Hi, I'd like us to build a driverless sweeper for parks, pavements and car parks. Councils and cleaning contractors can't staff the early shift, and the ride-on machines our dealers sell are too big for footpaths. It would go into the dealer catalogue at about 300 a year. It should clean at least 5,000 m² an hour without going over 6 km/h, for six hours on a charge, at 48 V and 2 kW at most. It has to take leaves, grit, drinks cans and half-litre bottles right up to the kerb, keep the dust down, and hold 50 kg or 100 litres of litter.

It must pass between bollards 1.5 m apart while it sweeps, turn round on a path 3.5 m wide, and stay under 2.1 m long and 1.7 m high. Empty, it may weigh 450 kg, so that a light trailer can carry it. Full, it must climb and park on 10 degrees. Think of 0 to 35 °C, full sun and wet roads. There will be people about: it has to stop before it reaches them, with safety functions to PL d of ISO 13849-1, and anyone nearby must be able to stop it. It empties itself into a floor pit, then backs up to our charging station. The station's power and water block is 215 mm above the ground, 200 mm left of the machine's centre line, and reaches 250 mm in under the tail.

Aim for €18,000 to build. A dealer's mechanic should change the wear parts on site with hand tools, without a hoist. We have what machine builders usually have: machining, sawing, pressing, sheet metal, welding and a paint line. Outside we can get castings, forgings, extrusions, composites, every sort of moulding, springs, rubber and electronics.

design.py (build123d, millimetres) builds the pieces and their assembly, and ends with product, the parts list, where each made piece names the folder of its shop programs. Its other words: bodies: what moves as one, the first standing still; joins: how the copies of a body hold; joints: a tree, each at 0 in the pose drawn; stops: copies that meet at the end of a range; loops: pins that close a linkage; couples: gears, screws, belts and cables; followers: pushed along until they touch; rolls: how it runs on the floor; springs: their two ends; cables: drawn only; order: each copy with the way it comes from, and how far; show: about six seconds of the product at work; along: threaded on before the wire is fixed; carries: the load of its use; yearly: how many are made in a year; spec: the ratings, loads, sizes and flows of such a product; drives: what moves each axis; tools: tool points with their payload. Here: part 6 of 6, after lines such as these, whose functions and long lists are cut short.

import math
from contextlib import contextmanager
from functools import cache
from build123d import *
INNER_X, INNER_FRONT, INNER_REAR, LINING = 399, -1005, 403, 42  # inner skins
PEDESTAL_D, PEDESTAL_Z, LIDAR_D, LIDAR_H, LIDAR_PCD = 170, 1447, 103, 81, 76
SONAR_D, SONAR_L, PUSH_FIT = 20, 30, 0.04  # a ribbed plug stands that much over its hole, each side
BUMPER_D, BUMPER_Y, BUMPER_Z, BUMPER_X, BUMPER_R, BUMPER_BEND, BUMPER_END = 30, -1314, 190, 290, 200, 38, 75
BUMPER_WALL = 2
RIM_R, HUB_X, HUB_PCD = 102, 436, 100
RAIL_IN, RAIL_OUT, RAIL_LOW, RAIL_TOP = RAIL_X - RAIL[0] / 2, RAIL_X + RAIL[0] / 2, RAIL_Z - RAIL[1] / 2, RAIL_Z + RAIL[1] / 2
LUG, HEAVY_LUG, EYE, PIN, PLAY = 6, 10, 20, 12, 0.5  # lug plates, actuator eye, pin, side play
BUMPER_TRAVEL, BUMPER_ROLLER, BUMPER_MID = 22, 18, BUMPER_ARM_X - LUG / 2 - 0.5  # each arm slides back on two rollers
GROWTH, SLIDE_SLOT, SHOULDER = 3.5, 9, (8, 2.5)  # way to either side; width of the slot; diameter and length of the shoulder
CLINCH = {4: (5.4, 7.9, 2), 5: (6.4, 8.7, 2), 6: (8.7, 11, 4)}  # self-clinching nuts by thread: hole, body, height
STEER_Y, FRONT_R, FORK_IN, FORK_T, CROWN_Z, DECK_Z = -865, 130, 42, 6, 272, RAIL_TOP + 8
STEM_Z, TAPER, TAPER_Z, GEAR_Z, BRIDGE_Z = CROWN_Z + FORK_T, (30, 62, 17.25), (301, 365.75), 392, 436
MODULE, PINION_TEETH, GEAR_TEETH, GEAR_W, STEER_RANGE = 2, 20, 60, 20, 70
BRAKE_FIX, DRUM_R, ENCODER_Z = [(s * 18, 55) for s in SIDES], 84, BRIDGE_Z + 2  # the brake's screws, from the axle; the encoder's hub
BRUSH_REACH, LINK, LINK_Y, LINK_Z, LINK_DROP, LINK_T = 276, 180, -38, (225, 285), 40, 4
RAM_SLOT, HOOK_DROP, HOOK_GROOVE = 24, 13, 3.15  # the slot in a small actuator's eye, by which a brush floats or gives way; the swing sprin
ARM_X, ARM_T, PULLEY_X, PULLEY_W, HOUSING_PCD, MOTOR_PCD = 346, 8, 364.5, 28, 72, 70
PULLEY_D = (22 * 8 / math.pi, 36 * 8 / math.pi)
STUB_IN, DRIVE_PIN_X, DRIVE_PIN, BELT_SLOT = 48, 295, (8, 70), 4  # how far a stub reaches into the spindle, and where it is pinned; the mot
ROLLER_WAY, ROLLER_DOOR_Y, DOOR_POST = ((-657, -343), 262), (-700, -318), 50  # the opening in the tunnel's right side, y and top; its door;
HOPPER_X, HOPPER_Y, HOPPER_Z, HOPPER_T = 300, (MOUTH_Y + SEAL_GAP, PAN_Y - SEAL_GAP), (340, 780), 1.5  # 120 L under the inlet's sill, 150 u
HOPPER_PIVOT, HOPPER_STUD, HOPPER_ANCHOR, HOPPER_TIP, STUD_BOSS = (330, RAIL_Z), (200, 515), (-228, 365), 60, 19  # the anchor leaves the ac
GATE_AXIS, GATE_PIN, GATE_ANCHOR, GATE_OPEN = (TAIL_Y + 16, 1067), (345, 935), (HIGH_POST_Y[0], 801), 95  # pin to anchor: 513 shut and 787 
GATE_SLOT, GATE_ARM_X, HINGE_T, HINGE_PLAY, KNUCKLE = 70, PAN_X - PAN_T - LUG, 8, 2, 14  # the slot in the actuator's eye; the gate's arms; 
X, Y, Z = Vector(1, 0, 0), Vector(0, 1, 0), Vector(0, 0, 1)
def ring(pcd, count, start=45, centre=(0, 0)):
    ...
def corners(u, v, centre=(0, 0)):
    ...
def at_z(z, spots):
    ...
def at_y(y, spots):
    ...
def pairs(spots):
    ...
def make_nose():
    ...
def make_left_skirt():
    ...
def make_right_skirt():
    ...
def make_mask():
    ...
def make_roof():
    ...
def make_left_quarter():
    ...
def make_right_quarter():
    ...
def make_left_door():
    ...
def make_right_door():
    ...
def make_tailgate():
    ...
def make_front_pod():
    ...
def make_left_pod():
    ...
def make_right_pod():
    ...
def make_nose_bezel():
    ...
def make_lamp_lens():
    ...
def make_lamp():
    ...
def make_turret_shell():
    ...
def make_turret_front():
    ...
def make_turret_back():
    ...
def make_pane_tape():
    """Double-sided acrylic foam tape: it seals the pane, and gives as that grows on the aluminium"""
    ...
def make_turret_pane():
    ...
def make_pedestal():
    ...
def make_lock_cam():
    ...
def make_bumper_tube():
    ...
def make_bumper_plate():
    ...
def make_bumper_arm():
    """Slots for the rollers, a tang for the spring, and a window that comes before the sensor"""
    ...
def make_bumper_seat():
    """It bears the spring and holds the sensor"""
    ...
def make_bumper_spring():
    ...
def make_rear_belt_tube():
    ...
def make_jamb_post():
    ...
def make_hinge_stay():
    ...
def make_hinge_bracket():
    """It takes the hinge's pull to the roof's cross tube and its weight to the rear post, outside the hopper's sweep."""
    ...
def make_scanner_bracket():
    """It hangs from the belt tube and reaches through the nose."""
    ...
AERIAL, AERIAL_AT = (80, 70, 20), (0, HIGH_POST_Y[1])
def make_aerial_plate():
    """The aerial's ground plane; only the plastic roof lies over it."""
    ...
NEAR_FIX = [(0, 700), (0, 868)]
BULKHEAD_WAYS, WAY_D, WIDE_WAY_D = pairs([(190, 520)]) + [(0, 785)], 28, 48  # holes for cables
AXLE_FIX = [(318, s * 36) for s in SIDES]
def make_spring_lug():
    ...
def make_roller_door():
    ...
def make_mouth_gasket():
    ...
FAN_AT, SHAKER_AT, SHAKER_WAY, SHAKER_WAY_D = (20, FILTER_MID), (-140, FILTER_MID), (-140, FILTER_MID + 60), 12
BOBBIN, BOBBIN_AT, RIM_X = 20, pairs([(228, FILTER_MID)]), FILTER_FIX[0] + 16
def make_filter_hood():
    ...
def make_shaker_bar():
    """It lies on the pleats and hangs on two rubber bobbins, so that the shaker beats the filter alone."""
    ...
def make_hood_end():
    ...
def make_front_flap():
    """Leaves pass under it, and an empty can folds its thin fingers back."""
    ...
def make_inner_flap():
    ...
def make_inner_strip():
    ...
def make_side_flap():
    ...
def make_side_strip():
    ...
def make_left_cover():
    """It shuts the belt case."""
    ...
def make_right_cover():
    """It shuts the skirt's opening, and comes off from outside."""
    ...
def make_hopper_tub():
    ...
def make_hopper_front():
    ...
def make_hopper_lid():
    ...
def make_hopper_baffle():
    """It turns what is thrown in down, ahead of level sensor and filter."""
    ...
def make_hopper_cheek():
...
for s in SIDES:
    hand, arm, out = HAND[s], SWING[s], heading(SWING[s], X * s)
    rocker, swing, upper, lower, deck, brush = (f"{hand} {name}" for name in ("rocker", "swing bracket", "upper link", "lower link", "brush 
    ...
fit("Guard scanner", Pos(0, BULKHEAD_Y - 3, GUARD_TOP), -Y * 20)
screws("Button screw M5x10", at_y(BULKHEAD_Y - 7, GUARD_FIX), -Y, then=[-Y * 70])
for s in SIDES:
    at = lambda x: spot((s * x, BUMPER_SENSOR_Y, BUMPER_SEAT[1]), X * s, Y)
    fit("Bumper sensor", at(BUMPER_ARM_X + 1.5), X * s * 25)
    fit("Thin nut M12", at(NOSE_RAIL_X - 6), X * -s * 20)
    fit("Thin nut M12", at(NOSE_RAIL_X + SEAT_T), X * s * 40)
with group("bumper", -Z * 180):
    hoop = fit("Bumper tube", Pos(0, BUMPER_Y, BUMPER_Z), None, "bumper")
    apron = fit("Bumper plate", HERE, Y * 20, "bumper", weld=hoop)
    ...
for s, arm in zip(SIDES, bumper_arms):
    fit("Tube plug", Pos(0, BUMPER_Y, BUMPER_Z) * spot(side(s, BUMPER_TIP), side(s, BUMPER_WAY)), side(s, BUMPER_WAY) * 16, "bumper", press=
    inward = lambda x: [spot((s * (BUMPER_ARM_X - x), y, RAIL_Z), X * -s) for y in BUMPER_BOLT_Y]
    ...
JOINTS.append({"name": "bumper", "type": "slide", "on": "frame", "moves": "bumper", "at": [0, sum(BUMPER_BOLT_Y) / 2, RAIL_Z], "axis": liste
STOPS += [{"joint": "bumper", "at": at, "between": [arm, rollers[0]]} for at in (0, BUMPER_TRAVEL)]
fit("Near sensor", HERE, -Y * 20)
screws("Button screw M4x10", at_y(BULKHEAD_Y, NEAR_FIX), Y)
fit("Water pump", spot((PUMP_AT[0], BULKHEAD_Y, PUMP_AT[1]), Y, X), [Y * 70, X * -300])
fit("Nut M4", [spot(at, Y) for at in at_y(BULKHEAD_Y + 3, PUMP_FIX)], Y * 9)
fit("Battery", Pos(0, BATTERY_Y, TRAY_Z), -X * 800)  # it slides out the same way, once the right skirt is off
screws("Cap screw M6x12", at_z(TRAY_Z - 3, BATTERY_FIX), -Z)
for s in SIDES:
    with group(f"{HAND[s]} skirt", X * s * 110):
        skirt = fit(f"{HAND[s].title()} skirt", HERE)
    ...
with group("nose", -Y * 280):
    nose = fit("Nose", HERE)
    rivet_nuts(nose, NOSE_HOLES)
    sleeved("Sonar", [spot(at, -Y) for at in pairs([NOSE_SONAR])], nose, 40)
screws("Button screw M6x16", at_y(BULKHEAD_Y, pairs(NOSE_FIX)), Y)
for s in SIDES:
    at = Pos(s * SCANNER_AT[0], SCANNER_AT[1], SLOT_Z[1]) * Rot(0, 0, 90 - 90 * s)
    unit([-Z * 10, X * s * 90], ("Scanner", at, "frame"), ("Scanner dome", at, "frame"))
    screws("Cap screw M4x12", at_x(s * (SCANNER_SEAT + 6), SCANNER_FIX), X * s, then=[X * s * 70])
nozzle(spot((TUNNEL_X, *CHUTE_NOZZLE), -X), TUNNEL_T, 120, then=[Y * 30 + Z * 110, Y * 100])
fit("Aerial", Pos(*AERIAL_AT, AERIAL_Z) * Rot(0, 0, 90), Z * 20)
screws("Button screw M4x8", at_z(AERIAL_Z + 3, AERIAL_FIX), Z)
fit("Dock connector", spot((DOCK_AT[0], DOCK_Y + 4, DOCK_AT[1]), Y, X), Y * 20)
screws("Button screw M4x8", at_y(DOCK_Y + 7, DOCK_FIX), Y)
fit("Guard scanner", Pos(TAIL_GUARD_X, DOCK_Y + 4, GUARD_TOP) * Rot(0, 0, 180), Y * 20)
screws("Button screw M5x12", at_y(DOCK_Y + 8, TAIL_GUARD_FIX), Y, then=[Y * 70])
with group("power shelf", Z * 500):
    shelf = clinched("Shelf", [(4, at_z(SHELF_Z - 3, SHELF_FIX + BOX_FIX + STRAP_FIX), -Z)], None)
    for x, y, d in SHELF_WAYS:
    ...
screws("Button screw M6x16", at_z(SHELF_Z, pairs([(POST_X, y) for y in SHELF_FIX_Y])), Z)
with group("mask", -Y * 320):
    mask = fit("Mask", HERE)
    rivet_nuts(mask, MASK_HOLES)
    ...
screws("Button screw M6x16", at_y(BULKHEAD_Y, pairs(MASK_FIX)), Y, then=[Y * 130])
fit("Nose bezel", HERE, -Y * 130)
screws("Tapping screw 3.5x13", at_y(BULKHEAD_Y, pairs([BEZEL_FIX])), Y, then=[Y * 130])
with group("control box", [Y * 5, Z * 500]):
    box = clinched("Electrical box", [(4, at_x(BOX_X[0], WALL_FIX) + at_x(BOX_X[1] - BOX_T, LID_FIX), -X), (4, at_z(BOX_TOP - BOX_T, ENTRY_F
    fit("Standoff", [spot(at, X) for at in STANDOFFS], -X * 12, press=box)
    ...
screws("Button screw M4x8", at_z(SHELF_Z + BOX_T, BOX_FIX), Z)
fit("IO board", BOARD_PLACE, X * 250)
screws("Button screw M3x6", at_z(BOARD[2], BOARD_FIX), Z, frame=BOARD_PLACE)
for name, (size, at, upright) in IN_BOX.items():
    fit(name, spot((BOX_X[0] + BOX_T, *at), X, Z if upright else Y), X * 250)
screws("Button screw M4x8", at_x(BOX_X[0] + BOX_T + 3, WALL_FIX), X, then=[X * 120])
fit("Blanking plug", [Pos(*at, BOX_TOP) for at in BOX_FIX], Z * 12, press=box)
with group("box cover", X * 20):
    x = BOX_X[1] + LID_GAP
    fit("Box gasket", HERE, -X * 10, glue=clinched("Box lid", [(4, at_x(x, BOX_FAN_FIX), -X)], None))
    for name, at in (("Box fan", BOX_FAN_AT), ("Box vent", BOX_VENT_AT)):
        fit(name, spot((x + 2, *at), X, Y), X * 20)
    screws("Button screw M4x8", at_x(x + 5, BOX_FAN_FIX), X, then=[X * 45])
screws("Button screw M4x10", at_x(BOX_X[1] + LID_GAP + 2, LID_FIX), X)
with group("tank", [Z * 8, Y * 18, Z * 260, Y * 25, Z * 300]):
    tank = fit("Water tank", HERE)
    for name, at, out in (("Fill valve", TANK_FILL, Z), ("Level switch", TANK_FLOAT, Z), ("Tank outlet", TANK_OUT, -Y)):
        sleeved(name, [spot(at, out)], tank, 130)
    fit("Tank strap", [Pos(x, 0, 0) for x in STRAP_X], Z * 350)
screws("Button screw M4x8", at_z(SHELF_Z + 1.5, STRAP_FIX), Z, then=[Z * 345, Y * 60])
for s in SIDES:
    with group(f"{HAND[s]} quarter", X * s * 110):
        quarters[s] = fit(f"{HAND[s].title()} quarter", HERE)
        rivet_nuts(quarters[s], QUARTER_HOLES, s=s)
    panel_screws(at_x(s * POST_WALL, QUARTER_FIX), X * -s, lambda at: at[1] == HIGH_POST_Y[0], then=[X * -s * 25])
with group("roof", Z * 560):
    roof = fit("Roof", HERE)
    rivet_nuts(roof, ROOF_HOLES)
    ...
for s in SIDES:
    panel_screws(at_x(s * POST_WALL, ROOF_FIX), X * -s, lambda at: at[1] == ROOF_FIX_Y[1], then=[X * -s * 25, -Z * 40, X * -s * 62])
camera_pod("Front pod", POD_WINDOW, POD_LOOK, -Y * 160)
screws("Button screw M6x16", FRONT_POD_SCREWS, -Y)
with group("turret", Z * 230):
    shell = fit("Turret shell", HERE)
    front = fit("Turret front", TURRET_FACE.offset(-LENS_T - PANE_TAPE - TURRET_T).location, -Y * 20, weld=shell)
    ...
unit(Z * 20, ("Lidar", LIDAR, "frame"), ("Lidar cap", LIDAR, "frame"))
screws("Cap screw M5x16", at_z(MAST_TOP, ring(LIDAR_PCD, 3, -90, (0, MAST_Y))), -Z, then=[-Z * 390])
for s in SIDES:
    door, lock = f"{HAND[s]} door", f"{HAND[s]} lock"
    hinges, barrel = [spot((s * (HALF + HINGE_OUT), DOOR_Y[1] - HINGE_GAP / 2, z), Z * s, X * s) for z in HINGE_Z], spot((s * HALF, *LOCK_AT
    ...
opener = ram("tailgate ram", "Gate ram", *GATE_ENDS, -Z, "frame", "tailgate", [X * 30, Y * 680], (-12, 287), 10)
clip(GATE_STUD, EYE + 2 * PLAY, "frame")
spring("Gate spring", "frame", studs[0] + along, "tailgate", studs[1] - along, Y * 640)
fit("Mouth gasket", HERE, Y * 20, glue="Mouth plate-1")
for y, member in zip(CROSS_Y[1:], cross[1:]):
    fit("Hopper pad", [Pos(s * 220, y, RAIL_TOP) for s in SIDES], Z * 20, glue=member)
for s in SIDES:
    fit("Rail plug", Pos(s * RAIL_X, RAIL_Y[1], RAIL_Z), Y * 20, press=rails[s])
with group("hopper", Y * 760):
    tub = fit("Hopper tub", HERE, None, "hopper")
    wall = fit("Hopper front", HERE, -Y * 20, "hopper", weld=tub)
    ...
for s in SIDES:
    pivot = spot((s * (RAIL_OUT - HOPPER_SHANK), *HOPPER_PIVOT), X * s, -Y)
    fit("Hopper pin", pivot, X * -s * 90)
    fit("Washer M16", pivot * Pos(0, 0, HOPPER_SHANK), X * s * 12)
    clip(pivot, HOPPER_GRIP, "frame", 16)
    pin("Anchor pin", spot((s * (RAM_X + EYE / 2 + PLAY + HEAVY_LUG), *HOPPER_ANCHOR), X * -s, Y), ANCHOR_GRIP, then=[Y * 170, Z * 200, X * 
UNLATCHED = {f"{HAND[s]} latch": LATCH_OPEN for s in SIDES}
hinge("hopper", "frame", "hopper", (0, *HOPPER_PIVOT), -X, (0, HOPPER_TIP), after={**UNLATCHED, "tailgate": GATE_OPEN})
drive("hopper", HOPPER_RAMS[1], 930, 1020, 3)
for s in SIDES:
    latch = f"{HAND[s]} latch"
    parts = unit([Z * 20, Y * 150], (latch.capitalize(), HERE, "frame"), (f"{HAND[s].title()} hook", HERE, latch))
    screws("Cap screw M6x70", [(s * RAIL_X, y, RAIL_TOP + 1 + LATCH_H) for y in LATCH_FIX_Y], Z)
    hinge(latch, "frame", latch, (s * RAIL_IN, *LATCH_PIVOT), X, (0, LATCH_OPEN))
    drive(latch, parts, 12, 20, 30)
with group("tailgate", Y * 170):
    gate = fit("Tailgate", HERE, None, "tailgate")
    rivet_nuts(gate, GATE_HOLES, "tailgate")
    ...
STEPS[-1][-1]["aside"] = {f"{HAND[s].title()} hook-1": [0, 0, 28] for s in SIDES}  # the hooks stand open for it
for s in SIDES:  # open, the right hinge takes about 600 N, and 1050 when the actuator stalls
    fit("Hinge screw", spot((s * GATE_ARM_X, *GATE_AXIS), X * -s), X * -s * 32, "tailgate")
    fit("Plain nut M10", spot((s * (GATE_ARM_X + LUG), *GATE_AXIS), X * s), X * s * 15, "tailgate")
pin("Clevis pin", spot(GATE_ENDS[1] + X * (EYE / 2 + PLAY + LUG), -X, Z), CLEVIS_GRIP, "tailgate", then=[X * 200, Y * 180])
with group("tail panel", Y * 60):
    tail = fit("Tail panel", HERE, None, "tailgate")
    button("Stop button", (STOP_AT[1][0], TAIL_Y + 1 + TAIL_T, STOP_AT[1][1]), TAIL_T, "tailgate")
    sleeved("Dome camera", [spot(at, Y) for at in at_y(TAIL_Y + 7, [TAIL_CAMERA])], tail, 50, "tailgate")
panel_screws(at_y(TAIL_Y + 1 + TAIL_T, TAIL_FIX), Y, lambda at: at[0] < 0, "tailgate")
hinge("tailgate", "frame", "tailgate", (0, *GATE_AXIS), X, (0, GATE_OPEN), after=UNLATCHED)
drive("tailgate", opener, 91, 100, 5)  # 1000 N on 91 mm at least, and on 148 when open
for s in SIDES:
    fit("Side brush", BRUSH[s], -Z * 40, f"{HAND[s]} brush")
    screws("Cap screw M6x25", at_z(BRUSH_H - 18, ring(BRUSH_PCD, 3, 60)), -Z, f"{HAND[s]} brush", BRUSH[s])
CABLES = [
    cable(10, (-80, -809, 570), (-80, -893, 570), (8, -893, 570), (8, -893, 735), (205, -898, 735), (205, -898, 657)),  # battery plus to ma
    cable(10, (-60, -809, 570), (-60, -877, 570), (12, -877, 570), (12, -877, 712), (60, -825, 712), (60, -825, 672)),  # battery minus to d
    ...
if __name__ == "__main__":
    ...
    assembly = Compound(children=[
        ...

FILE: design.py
        *[at * piece for piece in [make_roller_motor()] for at in PLACES["Roller motor"]],  # Roller motor
        *[at * piece for piece in [make_roller_shaft()] for at in PLACES["Roller motor shaft"]],  # Roller motor shaft
        *[at * piece for piece in [make_screw("ISO7380", 6, 20)] for at in PLACES["Button screw M6x20"]],  # Button screw M6x20
        *[at * piece for piece in [make_key(8, 7, 20)] for at in PLACES["Key 8x7x20"]],  # Key 8x7x20
        *[at * piece for piece in [make_pulley(PULLEY_D[1], 25, 8, 15.8, flanged=False)] for at in PLACES["Large pulley"]],  # Large pulley
        *[at * piece for piece in [make_pulley(PULLEY_D[0], 16, 5, 10.3, flanged=True)] for at in PLACES["Small pulley"]],  # Small pulley
        *[at * piece for piece in [make_belt()] for at in PLACES["Toothed belt"]],  # Toothed belt
        *[at * piece for piece in [make_ram_case(*SMALL_RAM)] for at in PLACES["Small ram case"]],  # Small ram case
        *[at * piece for piece in [make_ram_rod(*SMALL_RAM, RAM_SLOT)] for at in PLACES["Small ram rod"]],  # Small ram rod
        *[at * piece for piece in [make_clevis_pin()] for at in PLACES["Clevis pin"]],  # Clevis pin
        *[at * piece for piece in [make_clip(12)] for at in PLACES["Clip 12"]],  # Clip 12
        *[at * piece for piece in [make_roller_pin()] for at in PLACES["Roller pin"]],  # Roller pin
        *[at * piece for piece in [make_screw("ISO4762", 8, 30)] for at in PLACES["Cap screw M8x30"]],  # Cap screw M8x30
        *[at * piece for piece in [make_roller_brush()] for at in PLACES["Roller brush"]],  # Roller brush
        *[at * piece for piece in [make_idler_stub()] for at in PLACES["Idler stub"]],  # Idler stub
        *[at * piece for piece in [make_left_cover()] for at in PLACES["Left cover"]],  # Left cover
        *[at * piece for piece in [make_screw("ISO7380", 6, 16)] for at in PLACES["Button screw M6x16"]],  # Button screw M6x16
        *[at * piece for piece in [make_side_flap()] for at in PLACES["Side flap"]],  # Side flap
        *[at * piece for piece in [make_side_strip()] for at in PLACES["Side strip"]],  # Side strip
        *[at * piece for piece in [make_right_cover()] for at in PLACES["Right cover"]],  # Right cover
        *[at * piece for piece in [make_swing_tube()] for at in PLACES["Swing tube"]],  # Swing tube
        *[at * piece for piece in [make_swing_lever()] for at in PLACES["Swing lever"]],  # Swing lever
        *[at * piece for piece in [make_swing_bracket()] for at in PLACES["Swing bracket"]],  # Swing bracket
        *[at * piece for piece in [make_flanged_bush()] for at in PLACES["Swing bush"]],  # Swing bush
        *[at * piece for piece in [make_lift_link()] for at in PLACES["Lift link"]],  # Lift link
        *[at * piece for piece in [make_ring(PIN, PIN + 2, LINK_T)] for at in PLACES["Link bush"]],  # Link bush
        *[at * piece for piece in [make_brush_deck()] for at in PLACES["Brush deck"]],  # Brush deck
        *[at * piece for piece in [make_deck_cheek()] for at in PLACES["Deck cheek"]],  # Deck cheek
        *[at * piece for piece in [make_left_brush_motor()] for at in PLACES["Left brush motor"]],  # Left brush motor
        *[at * piece for piece in [make_brush_shaft()] for at in PLACES["Brush shaft"]],  # Brush shaft
        *[at * piece for piece in [make_brush_guard()] for at in PLACES["Brush guard"]],  # Brush guard
        *[at * piece for piece in [make_nozzle()] for at in PLACES["Mist nozzle"]],  # Mist nozzle
        *[at * piece for piece in [make_nut(8, 13, 4)] for at in PLACES["Thin nut M8"]],  # Thin nut M8
        *[at * piece for piece in [make_brush_hub()] for at in PLACES["Brush hub"]],  # Brush hub
        *[at * piece for piece in [make_ring(8.4, 24, 2)] for at in PLACES["Hub washer"]],  # Hub washer
        *[at * piece for piece in [make_screw("ISO4762", 8, 20)] for at in PLACES["Cap screw M8x20"]],  # Cap screw M8x20
        *[at * piece for piece in [make_bracket_spacer()] for at in PLACES["Bracket spacer"]],  # Bracket spacer
        *[at * piece for piece in [make_deck_spacer()] for at in PLACES["Deck spacer"]],  # Deck spacer
        *[at * piece for piece in [make_bracket_pin()] for at in PLACES["Bracket pin"]],  # Bracket pin
        *[at * piece for piece in [make_deck_pin()] for at in PLACES["Deck pin"]],  # Deck pin
        *[at * piece for piece in [make_swing_pin()] for at in PLACES["Swing pin"]],  # Swing pin
        *[at * piece for piece in [make_clip(16)] for at in PLACES["Clip 16"]],  # Clip 16
        *[at * piece for piece in [make_right_brush_motor()] for at in PLACES["Right brush motor"]],  # Right brush motor
        *[at * piece for piece in [make_bumper_tube()] for at in PLACES["Bumper tube"]],  # Bumper tube
        *[at * piece for piece in [make_bumper_plate()] for at in PLACES["Bumper plate"]],  # Bumper plate
        *[at * piece for piece in [make_bumper_arm()] for at in PLACES["Bumper arm"]],  # Bumper arm
        *[at * piece for piece in [make_plug(BUMPER_D - 2 * BUMPER_WALL + 2 * PUSH_FIT, BUMPER_D, 4, 12)] for at in PLACES["Tube plug"]],  # Tube plug
        *[at * piece for piece in [make_rail_plug()] for at in PLACES["Rail plug"]],  # Rail plug
        *[at * piece for piece in [make_nut(10, 16, 11.4)] for at in PLACES["Nut M10"]],  # Nut M10
        *[at * piece for piece in [make_near_sensor()] for at in PLACES["Near sensor"]],  # Near sensor
        *[at * piece for piece in [make_screw("ISO7380", 4, 10)] for at in PLACES["Button screw M4x10"]],  # Button screw M4x10
        *[at * piece for piece in [make_round_unit(56, 92, 56)] for at in PLACES["Water pump"]],  # Water pump
        *[at * piece for piece in [make_nut(4, 7, 5)] for at in PLACES["Nut M4"]],  # Nut M4
        *[at * piece for piece in [make_battery()] for at in PLACES["Battery"]],  # Battery
        *[at * piece for piece in [make_left_skirt()] for at in PLACES["Left skirt"]],  # Left skirt
        *[at * piece for piece in [make_grommet()] for at in PLACES["Grommet"]],  # Grommet
        *[at * piece for piece in [make_sonar()] for at in PLACES["Sonar"]],  # Sonar
        *[at * piece for piece in [make_marker()] for at in PLACES["Rear marker"]],  # Rear marker
        *[at * piece for piece in [make_right_skirt()] for at in PLACES["Right skirt"]],  # Right skirt
        *[at * piece for piece in [make_nose()] for at in PLACES["Nose"]],  # Nose
        *[at * piece for piece in [make_scanner()] for at in PLACES["Scanner"]],  # Scanner
        *[at * piece for piece in [make_scanner_dome()] for at in PLACES["Scanner dome"]],  # Scanner dome
        *[at * piece for piece in [make_filter()] for at in PLACES["Filter"]],  # Filter
        *[at * piece for piece in [make_filter_hood()] for at in PLACES["Filter hood"]],  # Filter hood
        *[at * piece for piece in [make_clinch_nut(4)] for at in PLACES["Clinch nut M4"]],  # Clinch nut M4
        *[at * piece for piece in [make_hood_end()] for at in PLACES["Hood end"]],  # Hood end
        *[at * piece for piece in [make_fan()] for at in PLACES["Fan"]],  # Fan
        *[at * piece for piece in [make_round_unit(50, 70, 46)] for at in PLACES["Filter shaker"]],  # Filter shaker
        *[at * piece for piece in [make_cased(118, 50, 30)] for at in PLACES["Dock connector"]],  # Dock connector
        *[at * piece for piece in [make_shelf()] for at in PLACES["Shelf"]],  # Shelf
        *[at * piece for piece in [make_cable_bush(WIDE_WAY_D)] for at in PLACES["Cable bush 48"]],  # Cable bush 48
        *[at * piece for piece in [make_cased(*ON_SHELF["Traction controller"][0], 4)] for at in PLACES["Traction controller"]],  # Traction controller
        *[at * piece for piece in [make_cased(*ON_SHELF["Roller driver"][0], 4)] for at in PLACES["Roller driver"]],  # Roller driver
        *[at * piece for piece in [make_cased(*ON_SHELF["Contactor"][0])] for at in PLACES["Contactor"]],  # Contactor
        *[at * piece for piece in [make_cased(*ON_SHELF["Converter"][0], 4)] for at in PLACES["Converter"]],  # Converter
        *[at * piece for piece in [make_cased(*ON_SHELF["Distributor"][0])] for at in PLACES["Distributor"]],  # Distributor
        *[at * piece for piece in [make_cased(*ON_SHELF["Main fuse"][0])] for at in PLACES["Main fuse"]],  # Main fuse
        *[at * piece for piece in [make_cased(*ON_SHELF["Isolator"][0])] for at in PLACES["Isolator"]],  # Isolator
        *[at * piece for piece in [make_mask()] for at in PLACES["Mask"]],  # Mask
        *[at * piece for piece in [make_well_nut()] for at in PLACES["Well nut"]],  # Well nut
        *[at * piece for piece in [make_lamp()] for at in PLACES["Head lamp"]],  # Head lamp
        *[at * piece for piece in [make_screw("ISO7380", 4, 16)] for at in PLACES["Button screw M4x16"]],  # Button screw M4x16
        *[at * piece for piece in [make_lamp_lens()] for at in PLACES["Lamp lens"]],  # Lamp lens
        *[at * piece for piece in [make_nose_bezel()] for at in PLACES["Nose bezel"]],  # Nose bezel
        *[at * piece for piece in [make_screw("TAPPING", 3.5, 13)] for at in PLACES["Tapping screw 3.5x13"]],  # Tapping screw 3.5x13
        *[at * piece for piece in [make_electrical_box()] for at in PLACES["Electrical box"]],  # Electrical box
        *[at * piece for piece in [make_ring(3, 4.2, 8)] for at in PLACES["Standoff"]],  # Standoff
        *[at * piece for piece in [make_box_end()] for at in PLACES["Box end"]],  # Box end
        *[at * piece for piece in [make_cable_entry()] for at in PLACES["Cable entry"]],  # Cable entry
        *[at * piece for piece in [make_io_board()] for at in PLACES["IO board"]],  # IO board
        *[at * piece for piece in [make_screw("ISO7380", 3, 6)] for at in PLACES["Button screw M3x6"]],  # Button screw M3x6
        *[at * piece for piece in [make_cased(*IN_BOX["Computer"][0], 4)] for at in PLACES["Computer"]],  # Computer
        *[at * piece for piece in [make_cased(*IN_BOX["Safety relay"][0])] for at in PLACES["Safety relay"]],  # Safety relay
        *[at * piece for piece in [make_cased(*IN_BOX["Brush driver"][0], 4)] for at in PLACES["Brush driver"]],  # Brush driver
        *[at * piece for piece in [make_cased(*IN_BOX["Steering driver"][0], 4)] for at in PLACES["Steering driver"]],  # Steering driver
        *[at * piece for piece in [make_box_lid()] for at in PLACES["Box lid"]],  # Box lid
        *[at * piece for piece in [make_water_tank()] for at in PLACES["Water tank"]],  # Water tank
        *[at * piece for piece in [make_plug(SONAR_D, 40, 16, 30)] for at in PLACES["Fill valve"]],  # Fill valve
        *[at * piece for piece in [make_plug(SONAR_D, 26, 10, 110)] for at in PLACES["Level switch"]],  # Level switch
        *[at * piece for piece in [make_plug(SONAR_D, 26, 12, 10)] for at in PLACES["Tank outlet"]],  # Tank outlet
        *[at * piece for piece in [make_tank_strap()] for at in PLACES["Tank strap"]],  # Tank strap
        *[at * piece for piece in [make_left_quarter()] for at in PLACES["Left quarter"]],  # Left quarter
        *[at * piece for piece in [make_right_quarter()] for at in PLACES["Right quarter"]],  # Right quarter
        *[at * piece for piece in [make_roof()] for at in PLACES["Roof"]],  # Roof
        *[at * piece for piece in [make_dome_camera()] for at in PLACES["Dome camera"]],  # Dome camera
        *[at * piece for piece in [make_left_pod()] for at in PLACES["Left pod"]],  # Left pod
        *[at * piece for piece in [make_camera()] for at in PLACES["Depth camera"]],  # Depth camera
        *[at * piece for piece in [make_screw("ISO7380", 4, 20)] for at in PLACES["Button screw M4x20"]],  # Button screw M4x20
        *[at * piece for piece in [make_right_pod()] for at in PLACES["Right pod"]],  # Right pod
        *[at * piece for piece in [make_mast_collar()] for at in PLACES["Mast collar"]],  # Mast collar
        *[at * piece for piece in [make_front_pod()] for at in PLACES["Front pod"]],  # Front pod
        *[at * piece for piece in [make_turret_shell()] for at in PLACES["Turret shell"]],  # Turret shell
        *[at * piece for piece in [make_turret_front()] for at in PLACES["Turret front"]],  # Turret front
        *[at * piece for piece in [make_turret_back()] for at in PLACES["Turret back"]],  # Turret back
        *[at * piece for piece in [make_pedestal()] for at in PLACES["Pedestal"]],  # Pedestal
        *[at * piece for piece in [make_stop_button()] for at in PLACES["Stop button"]],  # Stop button
        *[at * piece for piece in [make_nut(22, 27, 5)] for at in PLACES["Button nut"]],  # Button nut
        *[at * piece for piece in [make_turret_pane()] for at in PLACES["Turret pane"]],  # Turret pane
        *[at * piece for piece in [make_display()] for at in PLACES["Display"]],  # Display
        *[at * piece for piece in [make_lidar()] for at in PLACES["Lidar"]],  # Lidar
        *[at * piece for piece in [make_lidar_cap()] for at in PLACES["Lidar cap"]],  # Lidar cap
        *[at * piece for piece in [make_screw("ISO4762", 5, 16)] for at in PLACES["Cap screw M5x16"]],  # Cap screw M5x16
        *[at * piece for piece in [make_left_door()] for at in PLACES["Left door"]],  # Left door
        *[at * piece for piece in [make_hinge_leaf()] for at in PLACES["Hinge leaf"]],  # Hinge leaf
        *[at * piece for piece in [make_hinge_flap()] for at in PLACES["Hinge flap"]],  # Hinge flap
        *[at * piece for piece in [make_lock_body()] for at in PLACES["Lock body"]],  # Lock body
        *[at * piece for piece in [make_lock_plug()] for at in PLACES["Lock plug"]],  # Lock plug
        *[at * piece for piece in [make_lock_cam()] for at in PLACES["Lock cam"]],  # Lock cam
        *[at * piece for piece in [make_ring(5.3, 15, 1.2)] for at in PLACES["Cam washer"]],  # Cam washer
        *[at * piece for piece in [make_right_door()] for at in PLACES["Right door"]],  # Right door
        *[at * piece for piece in [make_mouth_gasket()] for at in PLACES["Mouth gasket"]],  # Mouth gasket
        *[at * piece for piece in [make_hopper_pad()] for at in PLACES["Hopper pad"]],  # Hopper pad
        *[at * piece for piece in [make_hopper_tub()] for at in PLACES["Hopper tub"]],  # Hopper tub
        *[at * piece for piece in [make_hopper_front()] for at in PLACES["Hopper front"]],  # Hopper front

        *[at * piece for piece in [make_hopper_baffle()] for at in PLACES["Hopper baffle"]],  # Hopper baffle
        *[at * piece for piece in [make_hopper_lid()] for at in PLACES["Hopper lid"]],  # Hopper lid
        *[at * piece for piece in [make_hopper_cheek()] for at in PLACES["Hopper cheek"]],  # Hopper cheek
        *[at * piece for piece in [make_hopper_boss()] for at in PLACES["Hopper boss"]],  # Hopper boss
        *[at * piece for piece in [make_hopper_stud()] for at in PLACES["Hopper stud"]],  # Hopper stud
        *[at * piece for piece in [make_hopper_seal()] for at in PLACES["Hopper seal"]],  # Hopper seal
        *[at * piece for piece in [make_ring(20, 23, 40)] for at in PLACES["Hopper bush"]],  # Hopper bush
        *[at * piece for piece in [make_ram_case(*HOPPER_RAM)] for at in PLACES["Hopper ram case"]],  # Hopper ram case
        *[at * piece for piece in [make_ram_rod(*HOPPER_RAM)] for at in PLACES["Hopper ram rod"]],  # Hopper ram rod
        *[at * piece for piece in [make_shoulder_screw(25)] for at in PLACES["Shoulder screw"]],  # Shoulder screw
        *[at * piece for piece in [make_hopper_pin()] for at in PLACES["Hopper pin"]],  # Hopper pin
        *[at * piece for piece in [make_ring(17, 30, 3)] for at in PLACES["Washer M16"]],  # Washer M16
        *[at * piece for piece in [make_anchor_pin()] for at in PLACES["Anchor pin"]],  # Anchor pin
        *[at * piece for piece in [make_ram_case(*GATE_RAM)] for at in PLACES["Gate ram case"]],  # Gate ram case
        *[at * piece for piece in [make_ram_rod(*GATE_RAM, GATE_SLOT)] for at in PLACES["Gate ram rod"]],  # Gate ram rod
        *[at * piece for piece in [make_tailgate()] for at in PLACES["Tailgate"]],  # Tailgate
        *[at * piece for piece in [make_side_brush()] for at in PLACES["Side brush"]],  # Side brush
        *[at * piece for piece in [make_screw("ISO4762", 6, 25)] for at in PLACES["Cap screw M6x25"]],  # Cap screw M6x25
        *[at * piece for piece in [make_front_brake()] for at in PLACES["Front brake"]],  # Front brake
        *[at * piece for piece in [make_ring(20.1, 26, FORK_IN - 35)] for at in PLACES["Wheel spacer"]],  # Wheel spacer
        *[at * piece for piece in [make_encoder_hub()] for at in PLACES["Encoder hub"]],  # Encoder hub
        *[at * piece for piece in [make_ring(10, 12, 4)] for at in PLACES["Bridge bush"]],  # Bridge bush
        *[at * piece for piece in [make_ring(5.3, 20, 1.5)] for at in PLACES["Pinion washer"]],  # Pinion washer
        *[at * piece for piece in [make_screw("ISO4026", 4, 5)] for at in PLACES["Set screw M4x5"]],  # Set screw M4x5
        *[at * piece for piece in [make_screw("ISO7380", 4, 6)] for at in PLACES["Button screw M4x6"]],  # Button screw M4x6
        *[at * piece for piece in [make_screw("ISO4017", 10, 55)] for at in PLACES["Bolt M10x55"]],  # Bolt M10x55
        *[at * piece for piece in [make_screw("ISO4017", 8, 12)] for at in PLACES["Bolt M8x12"]],  # Bolt M8x12
        *[at * piece for piece in [make_bumper_seat()] for at in PLACES["Bumper seat"]],  # Bumper seat
        *[at * piece for piece in [make_bumper_spring()] for at in PLACES["Bumper spring"]],  # Bumper spring
        *[at * piece for piece in [make_ring(0, 12, 50)] for at in PLACES["Bumper sensor"]],  # Bumper sensor
        *[at * piece for piece in [make_nut(12, 18, 6)] for at in PLACES["Thin nut M12"]],  # Thin nut M12
        *[at * piece for piece in [make_ring(10.2, 15.95, LUG + 1)] for at in PLACES["Roller sleeve"]],  # Roller sleeve
        *[at * piece for piece in [make_ring(16, BUMPER_ROLLER, LUG)] for at in PLACES["Bumper roller"]],  # Bumper roller
        *[at * piece for piece in [make_ring(10.5, 30, 2.5)] for at in PLACES["Wide washer M10"]],  # Wide washer M10
        *[at * piece for piece in [make_spring_pin()] for at in PLACES["Spring pin"]],  # Spring pin
        *[at * piece for piece in [make_swing_spring()] for at in PLACES["Swing spring"]],  # Swing spring
        *[at * piece for piece in [make_ring(16.05, 22, 1)] for at in PLACES["Swing shim"]],  # Swing shim
        *[at * piece for piece in [make_roller_spindle()] for at in PLACES["Roller spindle"]],  # Roller spindle
        *[at * piece for piece in [make_belt_case()] for at in PLACES["Belt case"]],  # Belt case
        *[at * piece for piece in [make_case_band()] for at in PLACES["Case band"]],  # Case band
        *[at * piece for piece in [make_screw("ISO7380", 5, 10)] for at in PLACES["Button screw M5x10"]],  # Button screw M5x10
        *[at * piece for piece in [make_front_flap()] for at in PLACES["Front flap"]],  # Front flap
        *[at * piece for piece in [make_inner_flap()] for at in PLACES["Inner flap"]],  # Inner flap
        *[at * piece for piece in [make_inner_strip()] for at in PLACES["Inner strip"]],  # Inner strip
        *[at * piece for piece in [make_jamb_post()] for at in PLACES["Jamb post"]],  # Jamb post
        *[at * piece for piece in [make_sliding_screw()] for at in PLACES["Sliding screw M6x12"]],  # Sliding screw M6x12
        *[at * piece for piece in [make_scanner_bracket()] for at in PLACES["Scanner bracket"]],  # Scanner bracket
        *[at * piece for piece in [make_screw("ISO4762", 4, 12)] for at in PLACES["Cap screw M4x12"]],  # Cap screw M4x12
        *[at * piece for piece in [make_aerial_plate()] for at in PLACES["Aerial plate"]],  # Aerial plate
        *[at * piece for piece in [make_cased(*AERIAL)] for at in PLACES["Aerial"]],  # Aerial
        *[at * piece for piece in [make_shaker_bar()] for at in PLACES["Shaker bar"]],  # Shaker bar
        *[at * piece for piece in [make_bobbin()] for at in PLACES["Bobbin"]],  # Bobbin
        *[at * piece for piece in [make_screw("ISO7380", 6, 8)] for at in PLACES["Button screw M6x8"]],  # Button screw M6x8
        *[at * piece for piece in [make_cable_bush(SHAKER_WAY_D)] for at in PLACES["Cable bush 12"]],  # Cable bush 12
        *[at * piece for piece in [make_gate_pan()] for at in PLACES["Gate pan"]],  # Gate pan
        *[at * piece for piece in [make_striker()] for at in PLACES["Striker"]],  # Striker
        *[at * piece for piece in [make_safety_edge()] for at in PLACES["Safety edge"]],  # Safety edge
        *[at * piece for piece in [make_tail_panel()] for at in PLACES["Tail panel"]],  # Tail panel
        *[at * piece for piece in [make_left_latch()] for at in PLACES["Left latch"]],  # Left latch
        *[at * piece for piece in [make_left_hook()] for at in PLACES["Left hook"]],  # Left hook
        *[at * piece for piece in [make_right_latch()] for at in PLACES["Right latch"]],  # Right latch
        *[at * piece for piece in [make_right_hook()] for at in PLACES["Right hook"]],  # Right hook
        *[at * piece for piece in [make_screw("ISO4762", 6, 70)] for at in PLACES["Cap screw M6x70"]],  # Cap screw M6x70
        *[at * piece for piece in [make_box_gasket()] for at in PLACES["Box gasket"]],  # Box gasket
        *[at * piece for piece in [make_plug(10 + 2 * PUSH_FIT, 14, 2, 6)] for at in PLACES["Blanking plug"]],  # Blanking plug
        *[at * piece for piece in [make_rear_belt_tube()] for at in PLACES["Rear belt tube"]],  # Rear belt tube
        *[at * piece for piece in [make_hinge_stay()] for at in PLACES["Hinge stay"]],  # Hinge stay
        *[at * piece for piece in [make_hinge_bracket()] for at in PLACES["Hinge bracket"]],  # Hinge bracket
        *[at * piece for piece in [make_gate_arm()] for at in PLACES["Gate arm"]],  # Gate arm
        *[at * piece for piece in [make_gate_tube()] for at in PLACES["Gate tube"]],  # Gate tube
        *[at * piece for piece in [make_gate_spring()] for at in PLACES["Gate spring"]],  # Gate spring
        *[at * piece for piece in [make_spring_stud()] for at in PLACES["Spring stud"]],  # Spring stud
        *[at * piece for piece in [make_swing_rocker()] for at in PLACES["Swing rocker"]],  # Swing rocker
        *[at * piece for piece in [make_rocker_stud()] for at in PLACES["Rocker stud"]],  # Rocker stud
        *[at * piece for piece in [make_rocker_pin()] for at in PLACES["Rocker pin"]],  # Rocker pin
        *[at * piece for piece in [make_spring_lug()] for at in PLACES["Spring lug"]],  # Spring lug
        *[at * piece for piece in [make_return_spring()] for at in PLACES["Return spring"]],  # Return spring
        *[at * piece for piece in [make_roller_door()] for at in PLACES["Roller door"]],  # Roller door
        *[at * piece for piece in [make_door_pillar()] for at in PLACES["Door pillar"]],  # Door pillar
        *[at * piece for piece in [make_idler_crank()] for at in PLACES["Idler crank"]],  # Idler crank
        *[at * piece for piece in [make_guard_scanner()] for at in PLACES["Guard scanner"]],  # Guard scanner
        *[at * piece for piece in [make_release_button()] for at in PLACES["Release button"]],  # Release button
        *[at * piece for piece in [make_ring(PIN, PIN + 2, HINGE_T)] for at in PLACES["Hinge bush"]],  # Hinge bush
        *[at * piece for piece in [make_shoulder_screw(HINGE_T + 2 * HINGE_PLAY)] for at in PLACES["Hinge screw"]],  # Hinge screw
        *[at * piece for piece in [make_nut(10, 16, 8.4)] for at in PLACES["Plain nut M10"]],  # Plain nut M10
        *[at * piece for piece in [make_ring(16.05, 22, PLAY)] for at in PLACES["Rocker shim"]],  # Rocker shim
        *[at * piece for piece in [make_ring(0, 12, 50)] for at in PLACES["Swing sensor"]],  # Swing sensor
        *[at * piece for piece in [make_ring(5, DRIVE_PIN[0] + 2 * PUSH_FIT, DRIVE_PIN[1])] for at in PLACES["Drive pin"]],  # Drive pin
        *[at * piece for piece in [make_screw("ISO4762", 6, 20)] for at in PLACES["Cap screw M6x20"]],  # Cap screw M6x20
        *[at * piece for piece in [make_box_filter(48)] for at in PLACES["Box fan"]],  # Box fan
        *[at * piece for piece in [make_box_filter(10)] for at in PLACES["Box vent"]],  # Box vent
        *[at * piece for piece in [make_steering_stop()] for at in PLACES["Steering stop"]],  # Steering stop
        *[at * piece for piece in [make_pane_tape()] for at in PLACES["Pane tape"]],  # Pane tape
    ])

# ---------------------------------------------------------------- the product
GREEN, WHITE, CREAM, BLACK, SMOKE = "#7ccf1e", "#e6e9ee", "#ddd6bd", "#1d1e20", "#1b1512"


def made(material, finish, *names):
    return {name: {"folder": name.lower().replace(" ", "_"), "material": material, "finish": finish} for name in names}


def bought(name, finish, grams, *threads, **words):
    return {"bought": name, "finish": finish, "grams": grams, **({"threads": [t for kind in threads for t in kind]} if threads else {}), **words}


def tapped(d, pitch, spots, along, depth, male=False):
    return [{"male": male, "d": d, "pitch": pitch, "from": listed(at), "to": listed(Vector(at) + along * depth)} for at in spots]


STANDARD = {"Cap screw": "ISO4762", "Button screw": "ISO7380", "Bolt": "ISO4017", "Set screw": "ISO4026", "Tapping screw": "TAPPING"}
ORIGIN = [(0, 0, 0)]
BRUSH_MOTOR = "brushless motor 48 V 200 W with 25:1 worm gear and Hall sensors"
TRANSAXLE = "brushless motor 48 V 1500 W on a 48:1 transaxle, with differential, encoder and spring brake with hand release"
ROLLER_DRIVE_NAME = "brushless motor 48 V 800 W with 5:1 gear head and Hall sensors"
FRONT_WHEEL, ENCODER = "wheel 260 x 70 with solid tyre and brake drum 168, 300 kg", "absolute encoder 24 V, CANopen, blind hub 10, with stator coupling"
SERVO = "servo motor 48 V 400 W with 20:1 gear head, brake and encoder"
RAMS = {"Small ram": ("linear actuator 24 V 30 W 750 N stroke 50, 150 closed, slotted eye, self-locking, with potentiometer and end switches", 620, 140),
        "Hopper ram": ("linear actuator 24 V 70 W 2500 N stroke 250, 450 closed, self-locking, with potentiometer and end switches", 2500, 600),
        "Gate ram": ("linear actuator 24 V 70 W 1000 N stroke 300, 500 closed, slotted eye, self-locking, with potentiometer and end switches", 2600, 750)}
UNITS = {"Traction controller": ("brushless motor controller 48 V 60 A with safe torque off and two brake outputs, CAN", 900), "Roller driver": ("brushless motor driver 48 V 40 A, CAN", 450),
         "Contactor": ("contactor 48 V 100 A with precharge, coil 24 V", 400), "Main fuse": ("fuse 58 V 80 A in its holder", 90), "Converter": ("DC-DC converter 48 V to 24 V 20 A", 600),
         "Distributor": ("distribution block 58 V with minus bar and four breakers, 63, 32, 32 and 16 A", 350),
         "Isolator": ("battery isolator switch 48 V 150 A", 250), "Computer": ("navigation computer 24 V 60 W with GNSS, IMU, modem and Ethernet switch", 1300),
         "Safety relay": ("safety controller 24 V, twelve two-channel inputs, speed and direction monitor, four outputs 10 A", 200), "Brush driver": ("dual brushless motor driver 48 V 2 x 10 A, CAN", 350),
         "Steering driver": ("servo driver 48 V 30 A with brake output, CAN", 350), "Aerial": ("GNSS and LTE aerial, 5 V, two coaxial leads", 180),
         "Dock connector": ("charging contact block 48 V 40 A with water inlet, leads at its back", 450)}
PIECES = {
    **made("HDPE", f"{WHITE} plastic", "Nose", "Left skirt", "Right skirt", "Water tank"),
    **made("HDPE", f"{GREEN} plastic", "Mask", "Roof", "Left quarter", "Right quarter", "Left door", "Right door", "Tailgate"),
    **made("ASA", f"{GREEN} plastic", "Front pod", "Left pod", "Right pod", "Nose bezel"),
    **made("aluminium 5052-H32", f"{GREEN} paint", "Turret shell", "Turret front", "Turret back", "Pedestal", "Tail panel"),
    **made("acrylic", f"{SMOKE} plastic", "Turret pane", "Lamp lens"),  # smoked: black from outside, but display and lamps shine through
    **made("mild steel S235", f"{CREAM} paint", "Bumper tube", "Bumper plate", "Bumper arm"),
    **made("mild steel S235", f"{BLACK} paint", "Side rail", "Cross member", "Nose rail", "Nose member", "Steering deck", "Dock plate", "Lift anchor", "Axle plate", "Swing lug", "Swing anchor",
           "Hopper anchor", "Roller hanger", "Left tunnel side", "Right tunnel side", "Tunnel front", "Tunnel back", "Battery tray", "Mouth plate", "Bulkhead",
           "Lower post", "Belt tube", "Rear belt tube", "Upper post", "Rear post", "Top tube", "Cross tube", "Stay", "Door stop", "Mast", "Mast plate", "Gate stud", "Left cover", "Right cover",
           "Fork crown", "Fork leg", "Steering bridge", "Torque bar", "Lift lever", "Drive arm", "Idler arm", "Idler crank", "Gate arm", "Gate tube", "Stub post", "Crush sleeve", "Gear guard", "Bumper seat",
           "Belt case", "Case band", "Jamb post", "Scanner bracket", "Aerial plate", "Hinge stay", "Hinge bracket", "Spring stud", "Spring lug", "Swing rocker", "Rocker stud", "Roller door", "Steering stop"),
    **made("mild steel S235", "#3a3b3d paint", "Swing tube", "Swing lever", "Swing bracket", "Lift link", "Brush deck", "Deck cheek", "Brush guard"),
    **made("mild steel S235", "zinc steel", "Cross strip", "Side strip", "Inner strip", "Lock cam", "Headstock", "Brush hub", "Bearing housing"),
    **made("steel 42CrMo4", "zinc steel", "Stem"),  # quenched and tempered, yields at 650 MPa
    **made("steel C45", "zinc steel", "Front axle", "Drive stub", "Idler stub", "Clevis pin", "Anchor pin", "Bracket pin", "Deck pin", "Swing pin", "Hopper pin", "Roller pin", "Spring pin", "Rocker pin", "Roller spindle"),
    **made("steel C45", "blackened steel", "Steering gear", "Steering pinion"),
    **made("acetal (POM)", "black plastic", "Bracket spacer", "Deck spacer"),
    **made("stainless steel 304", "stainless steel", "Hopper tub", "Hopper front", "Hopper lid", "Hopper baffle", "Hopper cheek", "Hopper boss", "Hopper stud", "Tank strap", "Bumper spring", "Swing spring",
           "Gate pan", "Striker", "Shaker bar", "Gate spring", "Return spring"),
    **made("aluminium 5052-H32", "aluminium", "Shelf", "Electrical box", "Box end", "Box lid", "Filter hood", "Hood end"),
    **made("rubber", "black rubber", "Cross flap", "Side flap", "Front flap", "Inner flap"),
    **made("foam", "black rubber", "Mouth gasket", "Box gasket", "Pane tape"),
    **made("FR4", "green plastic", "IO board"),
    **{name: {"bought": f"{STANDARD[kind]} {size}"} for name in PLACES for kind, _, size in [name.rpartition(" ")] if kind in STANDARD},
    "Nut M4": {"bought": "ISO10511 M4"}, "Clinch stud": {"bought": "STUD M4x12"}, "Nut M10": {"bought": "ISO7040 M10"}, "Thin nut M8": {"bought": "ISO4035 M8"}, "Washer M16": {"bought": "ISO7089 M16"}, "Clip 12": {"bought": "DIN6799 9"}, "Clip 16": {"bought": "DIN6799 12"}, "Standoff": {"bought": "STANDOFF M3x8"},
    **{f"Clinch nut M{d}": {"bought": f"CLINCH M{d}"} for d in CLINCH},
    **{f"{place} bearing {part}": bought(f"sealed ball bearing {size}-2RS", "steel", grams) for place, size, weights in (("Wheel", 6204, (40, 66)), ("Roller", 6005, (32, 46))) for part, grams in zip(("inner", "outer"), weights)},
    "Grommet": bought("sleeve grommet 20 x 24 x 10 EPDM", "black rubber", 2, material="rubber EPDM"), "Well nut": bought("well nut M4, EPDM", "black rubber", 1, tapped(4, 0.7, ORIGIN, -Z, 12), material="rubber EPDM"),
    **{f"Cable bush {d}": bought(f"cable grommet {d} EPDM", "black rubber", d / 12, material="rubber EPDM") for d in (SHAKER_WAY_D, WAY_D, WIDE_WAY_D)},
    "Door buffer": bought("end cap 25 x 10 EPDM", "black rubber", 6, material="rubber EPDM"), "Mast collar": bought("pipe sleeve 130 x 40 EPDM", "black rubber", 75, material="rubber EPDM"),
    "Hopper seal": bought("edge seal, hollow EPDM sponge bulb on a clip, 0.15 N/mm, 2.1 m", "black rubber", 160, material="foam"),
    "Cord grip": bought("self-adhesive cord grip with tie, 10 high", "black plastic", 1, material="PA6"), "Tall cord grip": bought("self-adhesive cord grip with tie, 17 high", "black plastic", 1.2, material="PA6"),
    "Shoulder screw": bought("shoulder screw ISO 7379 12 x 25, M10", "blackened steel", 48, tapped(10, 1.5, ORIGIN, -Z, 16, True), material="steel"),
    "Hinge screw": bought("shoulder screw ISO 7379 12 x 12, M10", "blackened steel", 36, tapped(10, 1.5, ORIGIN, -Z, 16, True), material="steel"), "Plain nut M10": {"bought": "ISO4032 M10"},
    "Hinge bush": bought("plain bush 12 x 14 x 8, steel-backed PTFE", "bronze", 2.6), "Rocker shim": bought("shim ring DIN 988 16 x 22 x 0.5", "steel", 0.7),
    "Door pillar": bought("hexagon pillar M6 x 50, male and female", "zinc steel", 32, tapped(6, 1, ORIGIN, -Z, 10, True), tapped(6, 1, [(0, 0, DOOR_POST)], -Z, 14), material="steel"),
    "Drive pin": bought("slotted spring pin ISO 8752 8 x 70", "stainless steel", 16, material="stainless steel"),
    "Guard scanner": bought("safety laser scanner 24 V 6 W, PL d, protective field to 5 m, 60 ms, switched fields, two outputs", f"{BLACK} plastic", 800),
    "Release button": bought("push button 22, two NO contacts, 58 V 2 A, for panels of 1 to 6", "black plastic", 45, tapped(22, 1.5, ORIGIN, -Z, 14, True)),
    "Box fan": bought("filter fan 120 x 38, 24 V 7 W, 50 m3/h through both mats, IP54", "black plastic", 330), "Box vent": bought("exit filter 120 with mat, IP54", "black plastic", 50),
    "Sliding screw M6x12": bought("slotted shoulder screw DIN 923 M6 x 2.5", "stainless steel", 5.5, tapped(6, 1, [(0, 0, -SHOULDER[1])], -Z, 9, True), material="stainless steel"),
    "Cover ring": bought("bearing cover ring 30 x 60 x 0.5", "zinc steel", 8, material="steel"),

    "Tube plug": bought("ribbed tube plug 30 x 2", f"{CREAM} plastic", 5, material="PP"), "Rail plug": bought("ribbed tube plug 60 x 30 x 3", "black plastic", 9, material="PP"),
    **{f"{place} sensor": bought("inductive safety sensor M12 x 1, 24 V, two outputs, range 4", "stainless steel", 30, tapped(12, 1, ORIGIN, Z, 50, True)) for place in ("Bumper", "Swing")}, "Thin nut M12": {"bought": "ISO4035 M12x1"},
    "Roller sleeve": bought("spacer sleeve 10.2 x 16 x 7", "stainless steel", 7, material="stainless steel"), "Bumper roller": bought("plain bush 16 x 18 x 6, steel-backed PTFE", "bronze", 3),
    "Wide washer M10": bought("washer DIN 9021 10.5 x 30 x 2.5", "zinc steel", 12), "Swing shim": bought("shim ring DIN 988 16 x 22 x 1", "steel", 1.4),
    "Rivet nut": bought("rivet nut M6, flat head", "zinc steel", 4, tapped(6, 1, [(0, 0, 1)], -Z, 14), material="steel"),
    "Hub washer": bought("washer DIN 9021 8.4 x 24 x 2", "zinc steel", 6), "Cam washer": bought("washer DIN 9021 5.3 x 15 x 1.2", "zinc steel", 1.5),
    "Key 8x7x24": bought("parallel key DIN 6885 A 8 x 7 x 24", "steel", 10), "Key 8x7x20": bought("parallel key DIN 6885 A 8 x 7 x 20", "steel", 8),
    "Locknut": bought("self-locking shaft nut KM6 M30 x 1.5", "steel", 43, tapped(30, 1.5, ORIGIN, Z, 7)),
    "Taper cone": bought("tapered roller bearing 30206", "steel", 150), "Taper cup": bought("tapered roller bearing 30206", "steel", 80),
    "Stem seal": bought("shaft seal 40 x 62 x 7 NBR", "black rubber", 22, material="rubber NBR"),
    "Hanger bush": bought("plain bush 16 x 18 x 6, steel-backed PTFE", "bronze", 3), "Link bush": bought("plain bush 12 x 14 x 4, steel-backed PTFE", "bronze", 1.3),
    "Swing bush": bought("flanged bush 16 x 18 x 12, steel-backed PTFE", "bronze", 7), "Hopper bush": bought("plain bush 20 x 23 x 40, steel-backed PTFE", "bronze", 31),
    "Transaxle": bought(TRANSAXLE, f"{BLACK} paint", 25000, tapped(10, 1.5, at_z(RAIL_LOW - 8, pairs(AXLE_FIX)), -Z, 24)),
    "Half shaft": bought(TRANSAXLE, "blackened steel", 2500, tapped(12, 1.75, at_z(HUB_X, ring(HUB_PCD, 4)), -Z, 16)),
    "Rim": bought("wheel 4.00-8 with foam-filled tyre, four holes on 100", f"{BLACK} paint", 2300, material="steel"),
    "Tyre": bought("wheel 4.00-8 with foam-filled tyre, four holes on 100", "#2b2827 rubber", 5500, material="rubber"),
    "Front wheel": bought(FRONT_WHEEL, f"{BLACK} paint", 2100, material="aluminium"), "Front tyre": bought(FRONT_WHEEL, "black rubber", 2100, material="rubber"),
    "Front brake": bought("spring-applied drum brake 168, 80 N m, released by 48 V 20 W or by its hand lever", "zinc steel", 2400, tapped(8, 1.25, at_z(FORK_IN, BRAKE_FIX), -Z, 14)),
    "Wheel spacer": bought("spacer ring 20 x 26 x 7", "zinc steel", 12, material="steel"), "Pinion washer": bought("washer 5.3 x 20 x 1.5", "zinc steel", 3.5),
    "Steering motor": bought(SERVO, f"{BLACK} paint", 2900, tapped(5, 0.8, at_z(0, ring(70, 4)), Z, 12)),
    "Steering shaft": bought(SERVO, "steel", 100, tapped(5, 0.8, [(0, 0, GEAR_Z - BRIDGE_Z + 0.2)], Z, 22)),
    "Steering encoder": bought(ENCODER, "aluminium", 110), "Encoder hub": bought(ENCODER, "stainless steel", 20, tapped(4, 0.7, [(-5, 0, 4.5)], -X, 5)),
    "Bridge bush": bought("plain bush 10 x 12 x 4, steel-backed PTFE", "bronze", 1),
    **{f"{hand} brush motor": bought(BRUSH_MOTOR, "#2a2a2c paint", 2700, tapped(6, 1, at_z(GEARBOX_Z, corners(28, 30)), Z, 14)) for hand in ("Left", "Right")},
    "Brush shaft": bought(BRUSH_MOTOR, "steel", 200, tapped(8, 1.25, [(0, 0, HUB_Z[0] + 0.5)], Z, 22)),
    "Side brush": bought("side brush 520, PP disc with nylon bristle", "#17191b plastic", 1700, material="PP"),
    "Roller brush": bought("roller brush 300 x 640, PP core with a drive slot, nylon bristle", "#17191b plastic", 4400, material="PP"),
    "Roller motor": bought(ROLLER_DRIVE_NAME, f"{BLACK} paint", 5600, tapped(6, 1, at_z(0, ring(MOTOR_PCD, 4, 0)), -Z, 14)),
    "Roller motor shaft": bought(ROLLER_DRIVE_NAME, "steel", 120),
    "Small pulley": bought("toothed pulley 8M-20, 22 teeth, 28 over its flanges, no hub, bore 16 with keyway", "steel", 450, tapped(6, 1, [(0, 8, PULLEY_W / 2)], Y, 20)),
    "Large pulley": bought("toothed pulley 8M-20, 36 teeth, 28 wide, no flanges, no hub, bore 25 with keyway", "steel", 1250, tapped(6, 1, [(0, 12.5, PULLEY_W / 2)], Y, 33)),
    "Toothed belt": bought("toothed belt 680-8M-20", "black rubber", 80, material="rubber"),
    **{f"{kind} {part}": bought(name, finish, grams) for kind, (name, *weights) in RAMS.items() for part, finish, grams in zip(("case", "rod"), ("#46484b paint", "stainless steel"), weights)},
    "Hinge leaf": bought("cranked hinge 90 with a stop at 110 degrees", "zinc steel", 110, material="steel"), "Hinge flap": bought("cranked hinge 90 with a stop at 110 degrees", "zinc steel", 120, material="steel"),
    **{f"{hand} {part}": bought(f"cinch latch actuator with worm gearmotor, 24 V 15 W 12 N m, self-locking, with end switches, {hand.lower()} hand", finish, grams)
       for hand in ("Left", "Right") for part, finish, grams in (("latch", "#46484b paint", 420), ("hook", "zinc steel", 70))},
    "Safety edge": bought("safety edge 55 x 42 x 700 on its rail, 24 V, with end resistor", "black rubber", 900),
    "Bobbin": bought("rubber bobbin 20 x 20, M6 female at both ends", "black rubber", 16, tapped(6, 1, [(0, 0, 0), (0, 0, BOBBIN - 7)], Z, 7)),
    "Blanking plug": bought("ribbed blanking plug 10", "black plastic", 0.6, material="LDPE"),
    "Lock body": bought("quarter-turn lock 22 with detents", "black plastic", 70, tapped(22, 1.5, ORIGIN, -Z, 50, True)),
    "Lock plug": bought("quarter-turn lock 22 with detents", "blackened steel", 70, tapped(5, 0.8, [(0, 0, SQUARE_END)], Z, 12)),
    "Button nut": bought("panel nut M22 x 1.5", "zinc steel", 8, tapped(22, 1.5, ORIGIN, Z, 5)),
    "Stop button": bought("emergency stop button 22, two NC contacts, 24 V, for panels of 1 to 6", "#c8201a plastic", 60, tapped(22, 1.5, ORIGIN, -Z, 14, True)),
    "Lidar": bought("16-beam lidar 150 m, 24 V 12 W, Ethernet", "#22262b plastic", 740, tapped(5, 0.8, at_z(0, ring(LIDAR_PCD, 3, -90)), Z, 10)),
    "Lidar cap": bought("16-beam lidar 150 m, 24 V 12 W, Ethernet", "#c9ccd0 paint", 100),
    "Depth camera": bought("depth camera 5 V 3 W, USB 3", "#202124 plastic", 75), "Dome camera": bought("fisheye camera 24 V 2 W, body 20", "#55585c plastic", 40),
    "Sonar": bought("ultrasonic sensor 24 V 1 W, body 20", "#6f767f plastic", 20), "Rear marker": bought("LED marker lamp 24 V 1 W, body 20", "#c81e1e plastic", 25),
    "Scanner": bought("2D laser scanner 24 V 2 W", "#9b9ea3 plastic", 50), "Scanner dome": bought("2D laser scanner 24 V 2 W", "#8f1f1c plastic", 20),
    "Near sensor": bought("blind-spot lidar 24 V 10 W, Ethernet", "#4a1a14 plastic", 900, tapped(4, 0.7, at_y(INNER_FRONT + 1, NEAR_FIX), -Y, 10)),
    "Head lamp": bought("LED lamp strip 24 V 10 W", "#2a2b2d plastic", 90), "Display": bought("LED display 24 V 15 W", "black plastic", 450),
    "Cable entry": bought("split cable entry frame IP65 with 39 grommets for cables of 3 to 10", "black plastic", 650),
    "Battery": bought("LiFePO4 battery 48 V 135 Ah with management, fuse, thermistors and a switched charging port", "#2d3138 paint", 52000, tapped(6, 1, BATTERY_INSERTS, Z, 12)),
    "Filter": bought("pleated panel filter 500 x 224 with gasket rim", "white plastic", 1500), "Fan": bought("centrifugal fan 48 V 200 W brushless with its own driver and outlet pipe", "#2a2a2c plastic", 3200),
    "Filter shaker": bought("vibration motor 24 V 30 W", "aluminium", 600), "Water pump": bought("diaphragm pump 24 V 25 W 6 bar with strainer and three outlets", "black plastic", 650),
    "Mist nozzle": bought("mist nozzle M8 with anti-drip valve and push-fit tail", "stainless steel", 35, tapped(8, 1.25, ORIGIN, -Z, 9, True)),
    "Fill valve": bought("float fill valve with vent, stem 20", "black plastic", 45), "Level switch": bought("float switch 24 V, stem 20", "black plastic", 25),
    "Tank outlet": bought("push-fit tank outlet 8, stem 20", "black plastic", 10), "Hopper pad": bought("rubber buffer 60 x 20 x 10, self-adhesive", "black rubber", 15, material="rubber"),
    **{name: bought(what, "#3c4046 paint", grams) for name, (what, grams) in UNITS.items()},
}

product = {
    "name": "Autonomous outdoor sweeper",
    "yearly": 300,
    "pieces": PIECES,
    "bodies": BODIES,
    "joins": JOINS,
    "joints": JOINTS,
    "loops": LOOPS,
    "stops": STOPS,
    "springs": SPRINGS,
    "couples": [{"follows": "steering pinion", "drive": "steering", "ratio": -GEAR_TEETH / PINION_TEETH, "between": [pinion, gear_wheel]},
                {"follows": "roller pulley", "drive": "roller", "between": pulleys[::-1], "belt": belt[0]}],
    "drives": DRIVES,
    "rolls": {"along": [0, -1, 0], "wheels": [["left wheel", "Tyre-1"], ["right wheel", "Tyre-2"], ["front wheel", front_tyre]]},
    "followers": FOLLOWERS,
    "cables": CABLES,
    "order": STEPS[0],
    "show": [{"move": {"left lift": 25, "right lift": 25, "left swing": 0, "right swing": 0, "roller lift": 10, "steering": 40}, "seconds": 0.8},
             {"move": {"left lift": 0, "right lift": 0, "roller lift": 0, "steering": 0}, "seconds": 0.8},
             {"move": {"roll": 700, "left brush": 720, "right brush": 720, "roller": 1440, "left swing": 20, "right swing": 20}, "seconds": 2, "steady": True},
             {"move": {"left swing": 0, "right swing": 0, **UNLATCHED}, "seconds": 0.5},
             {"move": {"tailgate": GATE_OPEN}, "seconds": 1},
             {"move": {"hopper": HOPPER_TIP}, "seconds": 1.2}],
    "carries": [{"on": [tub], "newtons": 500}],
    "tools": [{"on": tub, "at": [0, sum(HOPPER_Y) / 2, HOPPER_Z[0] + 100], "payload_kg": 50}],
    "spec": {"grams": 360000, "volts": 48, "watts": 2000, "run_hours": 6},
}
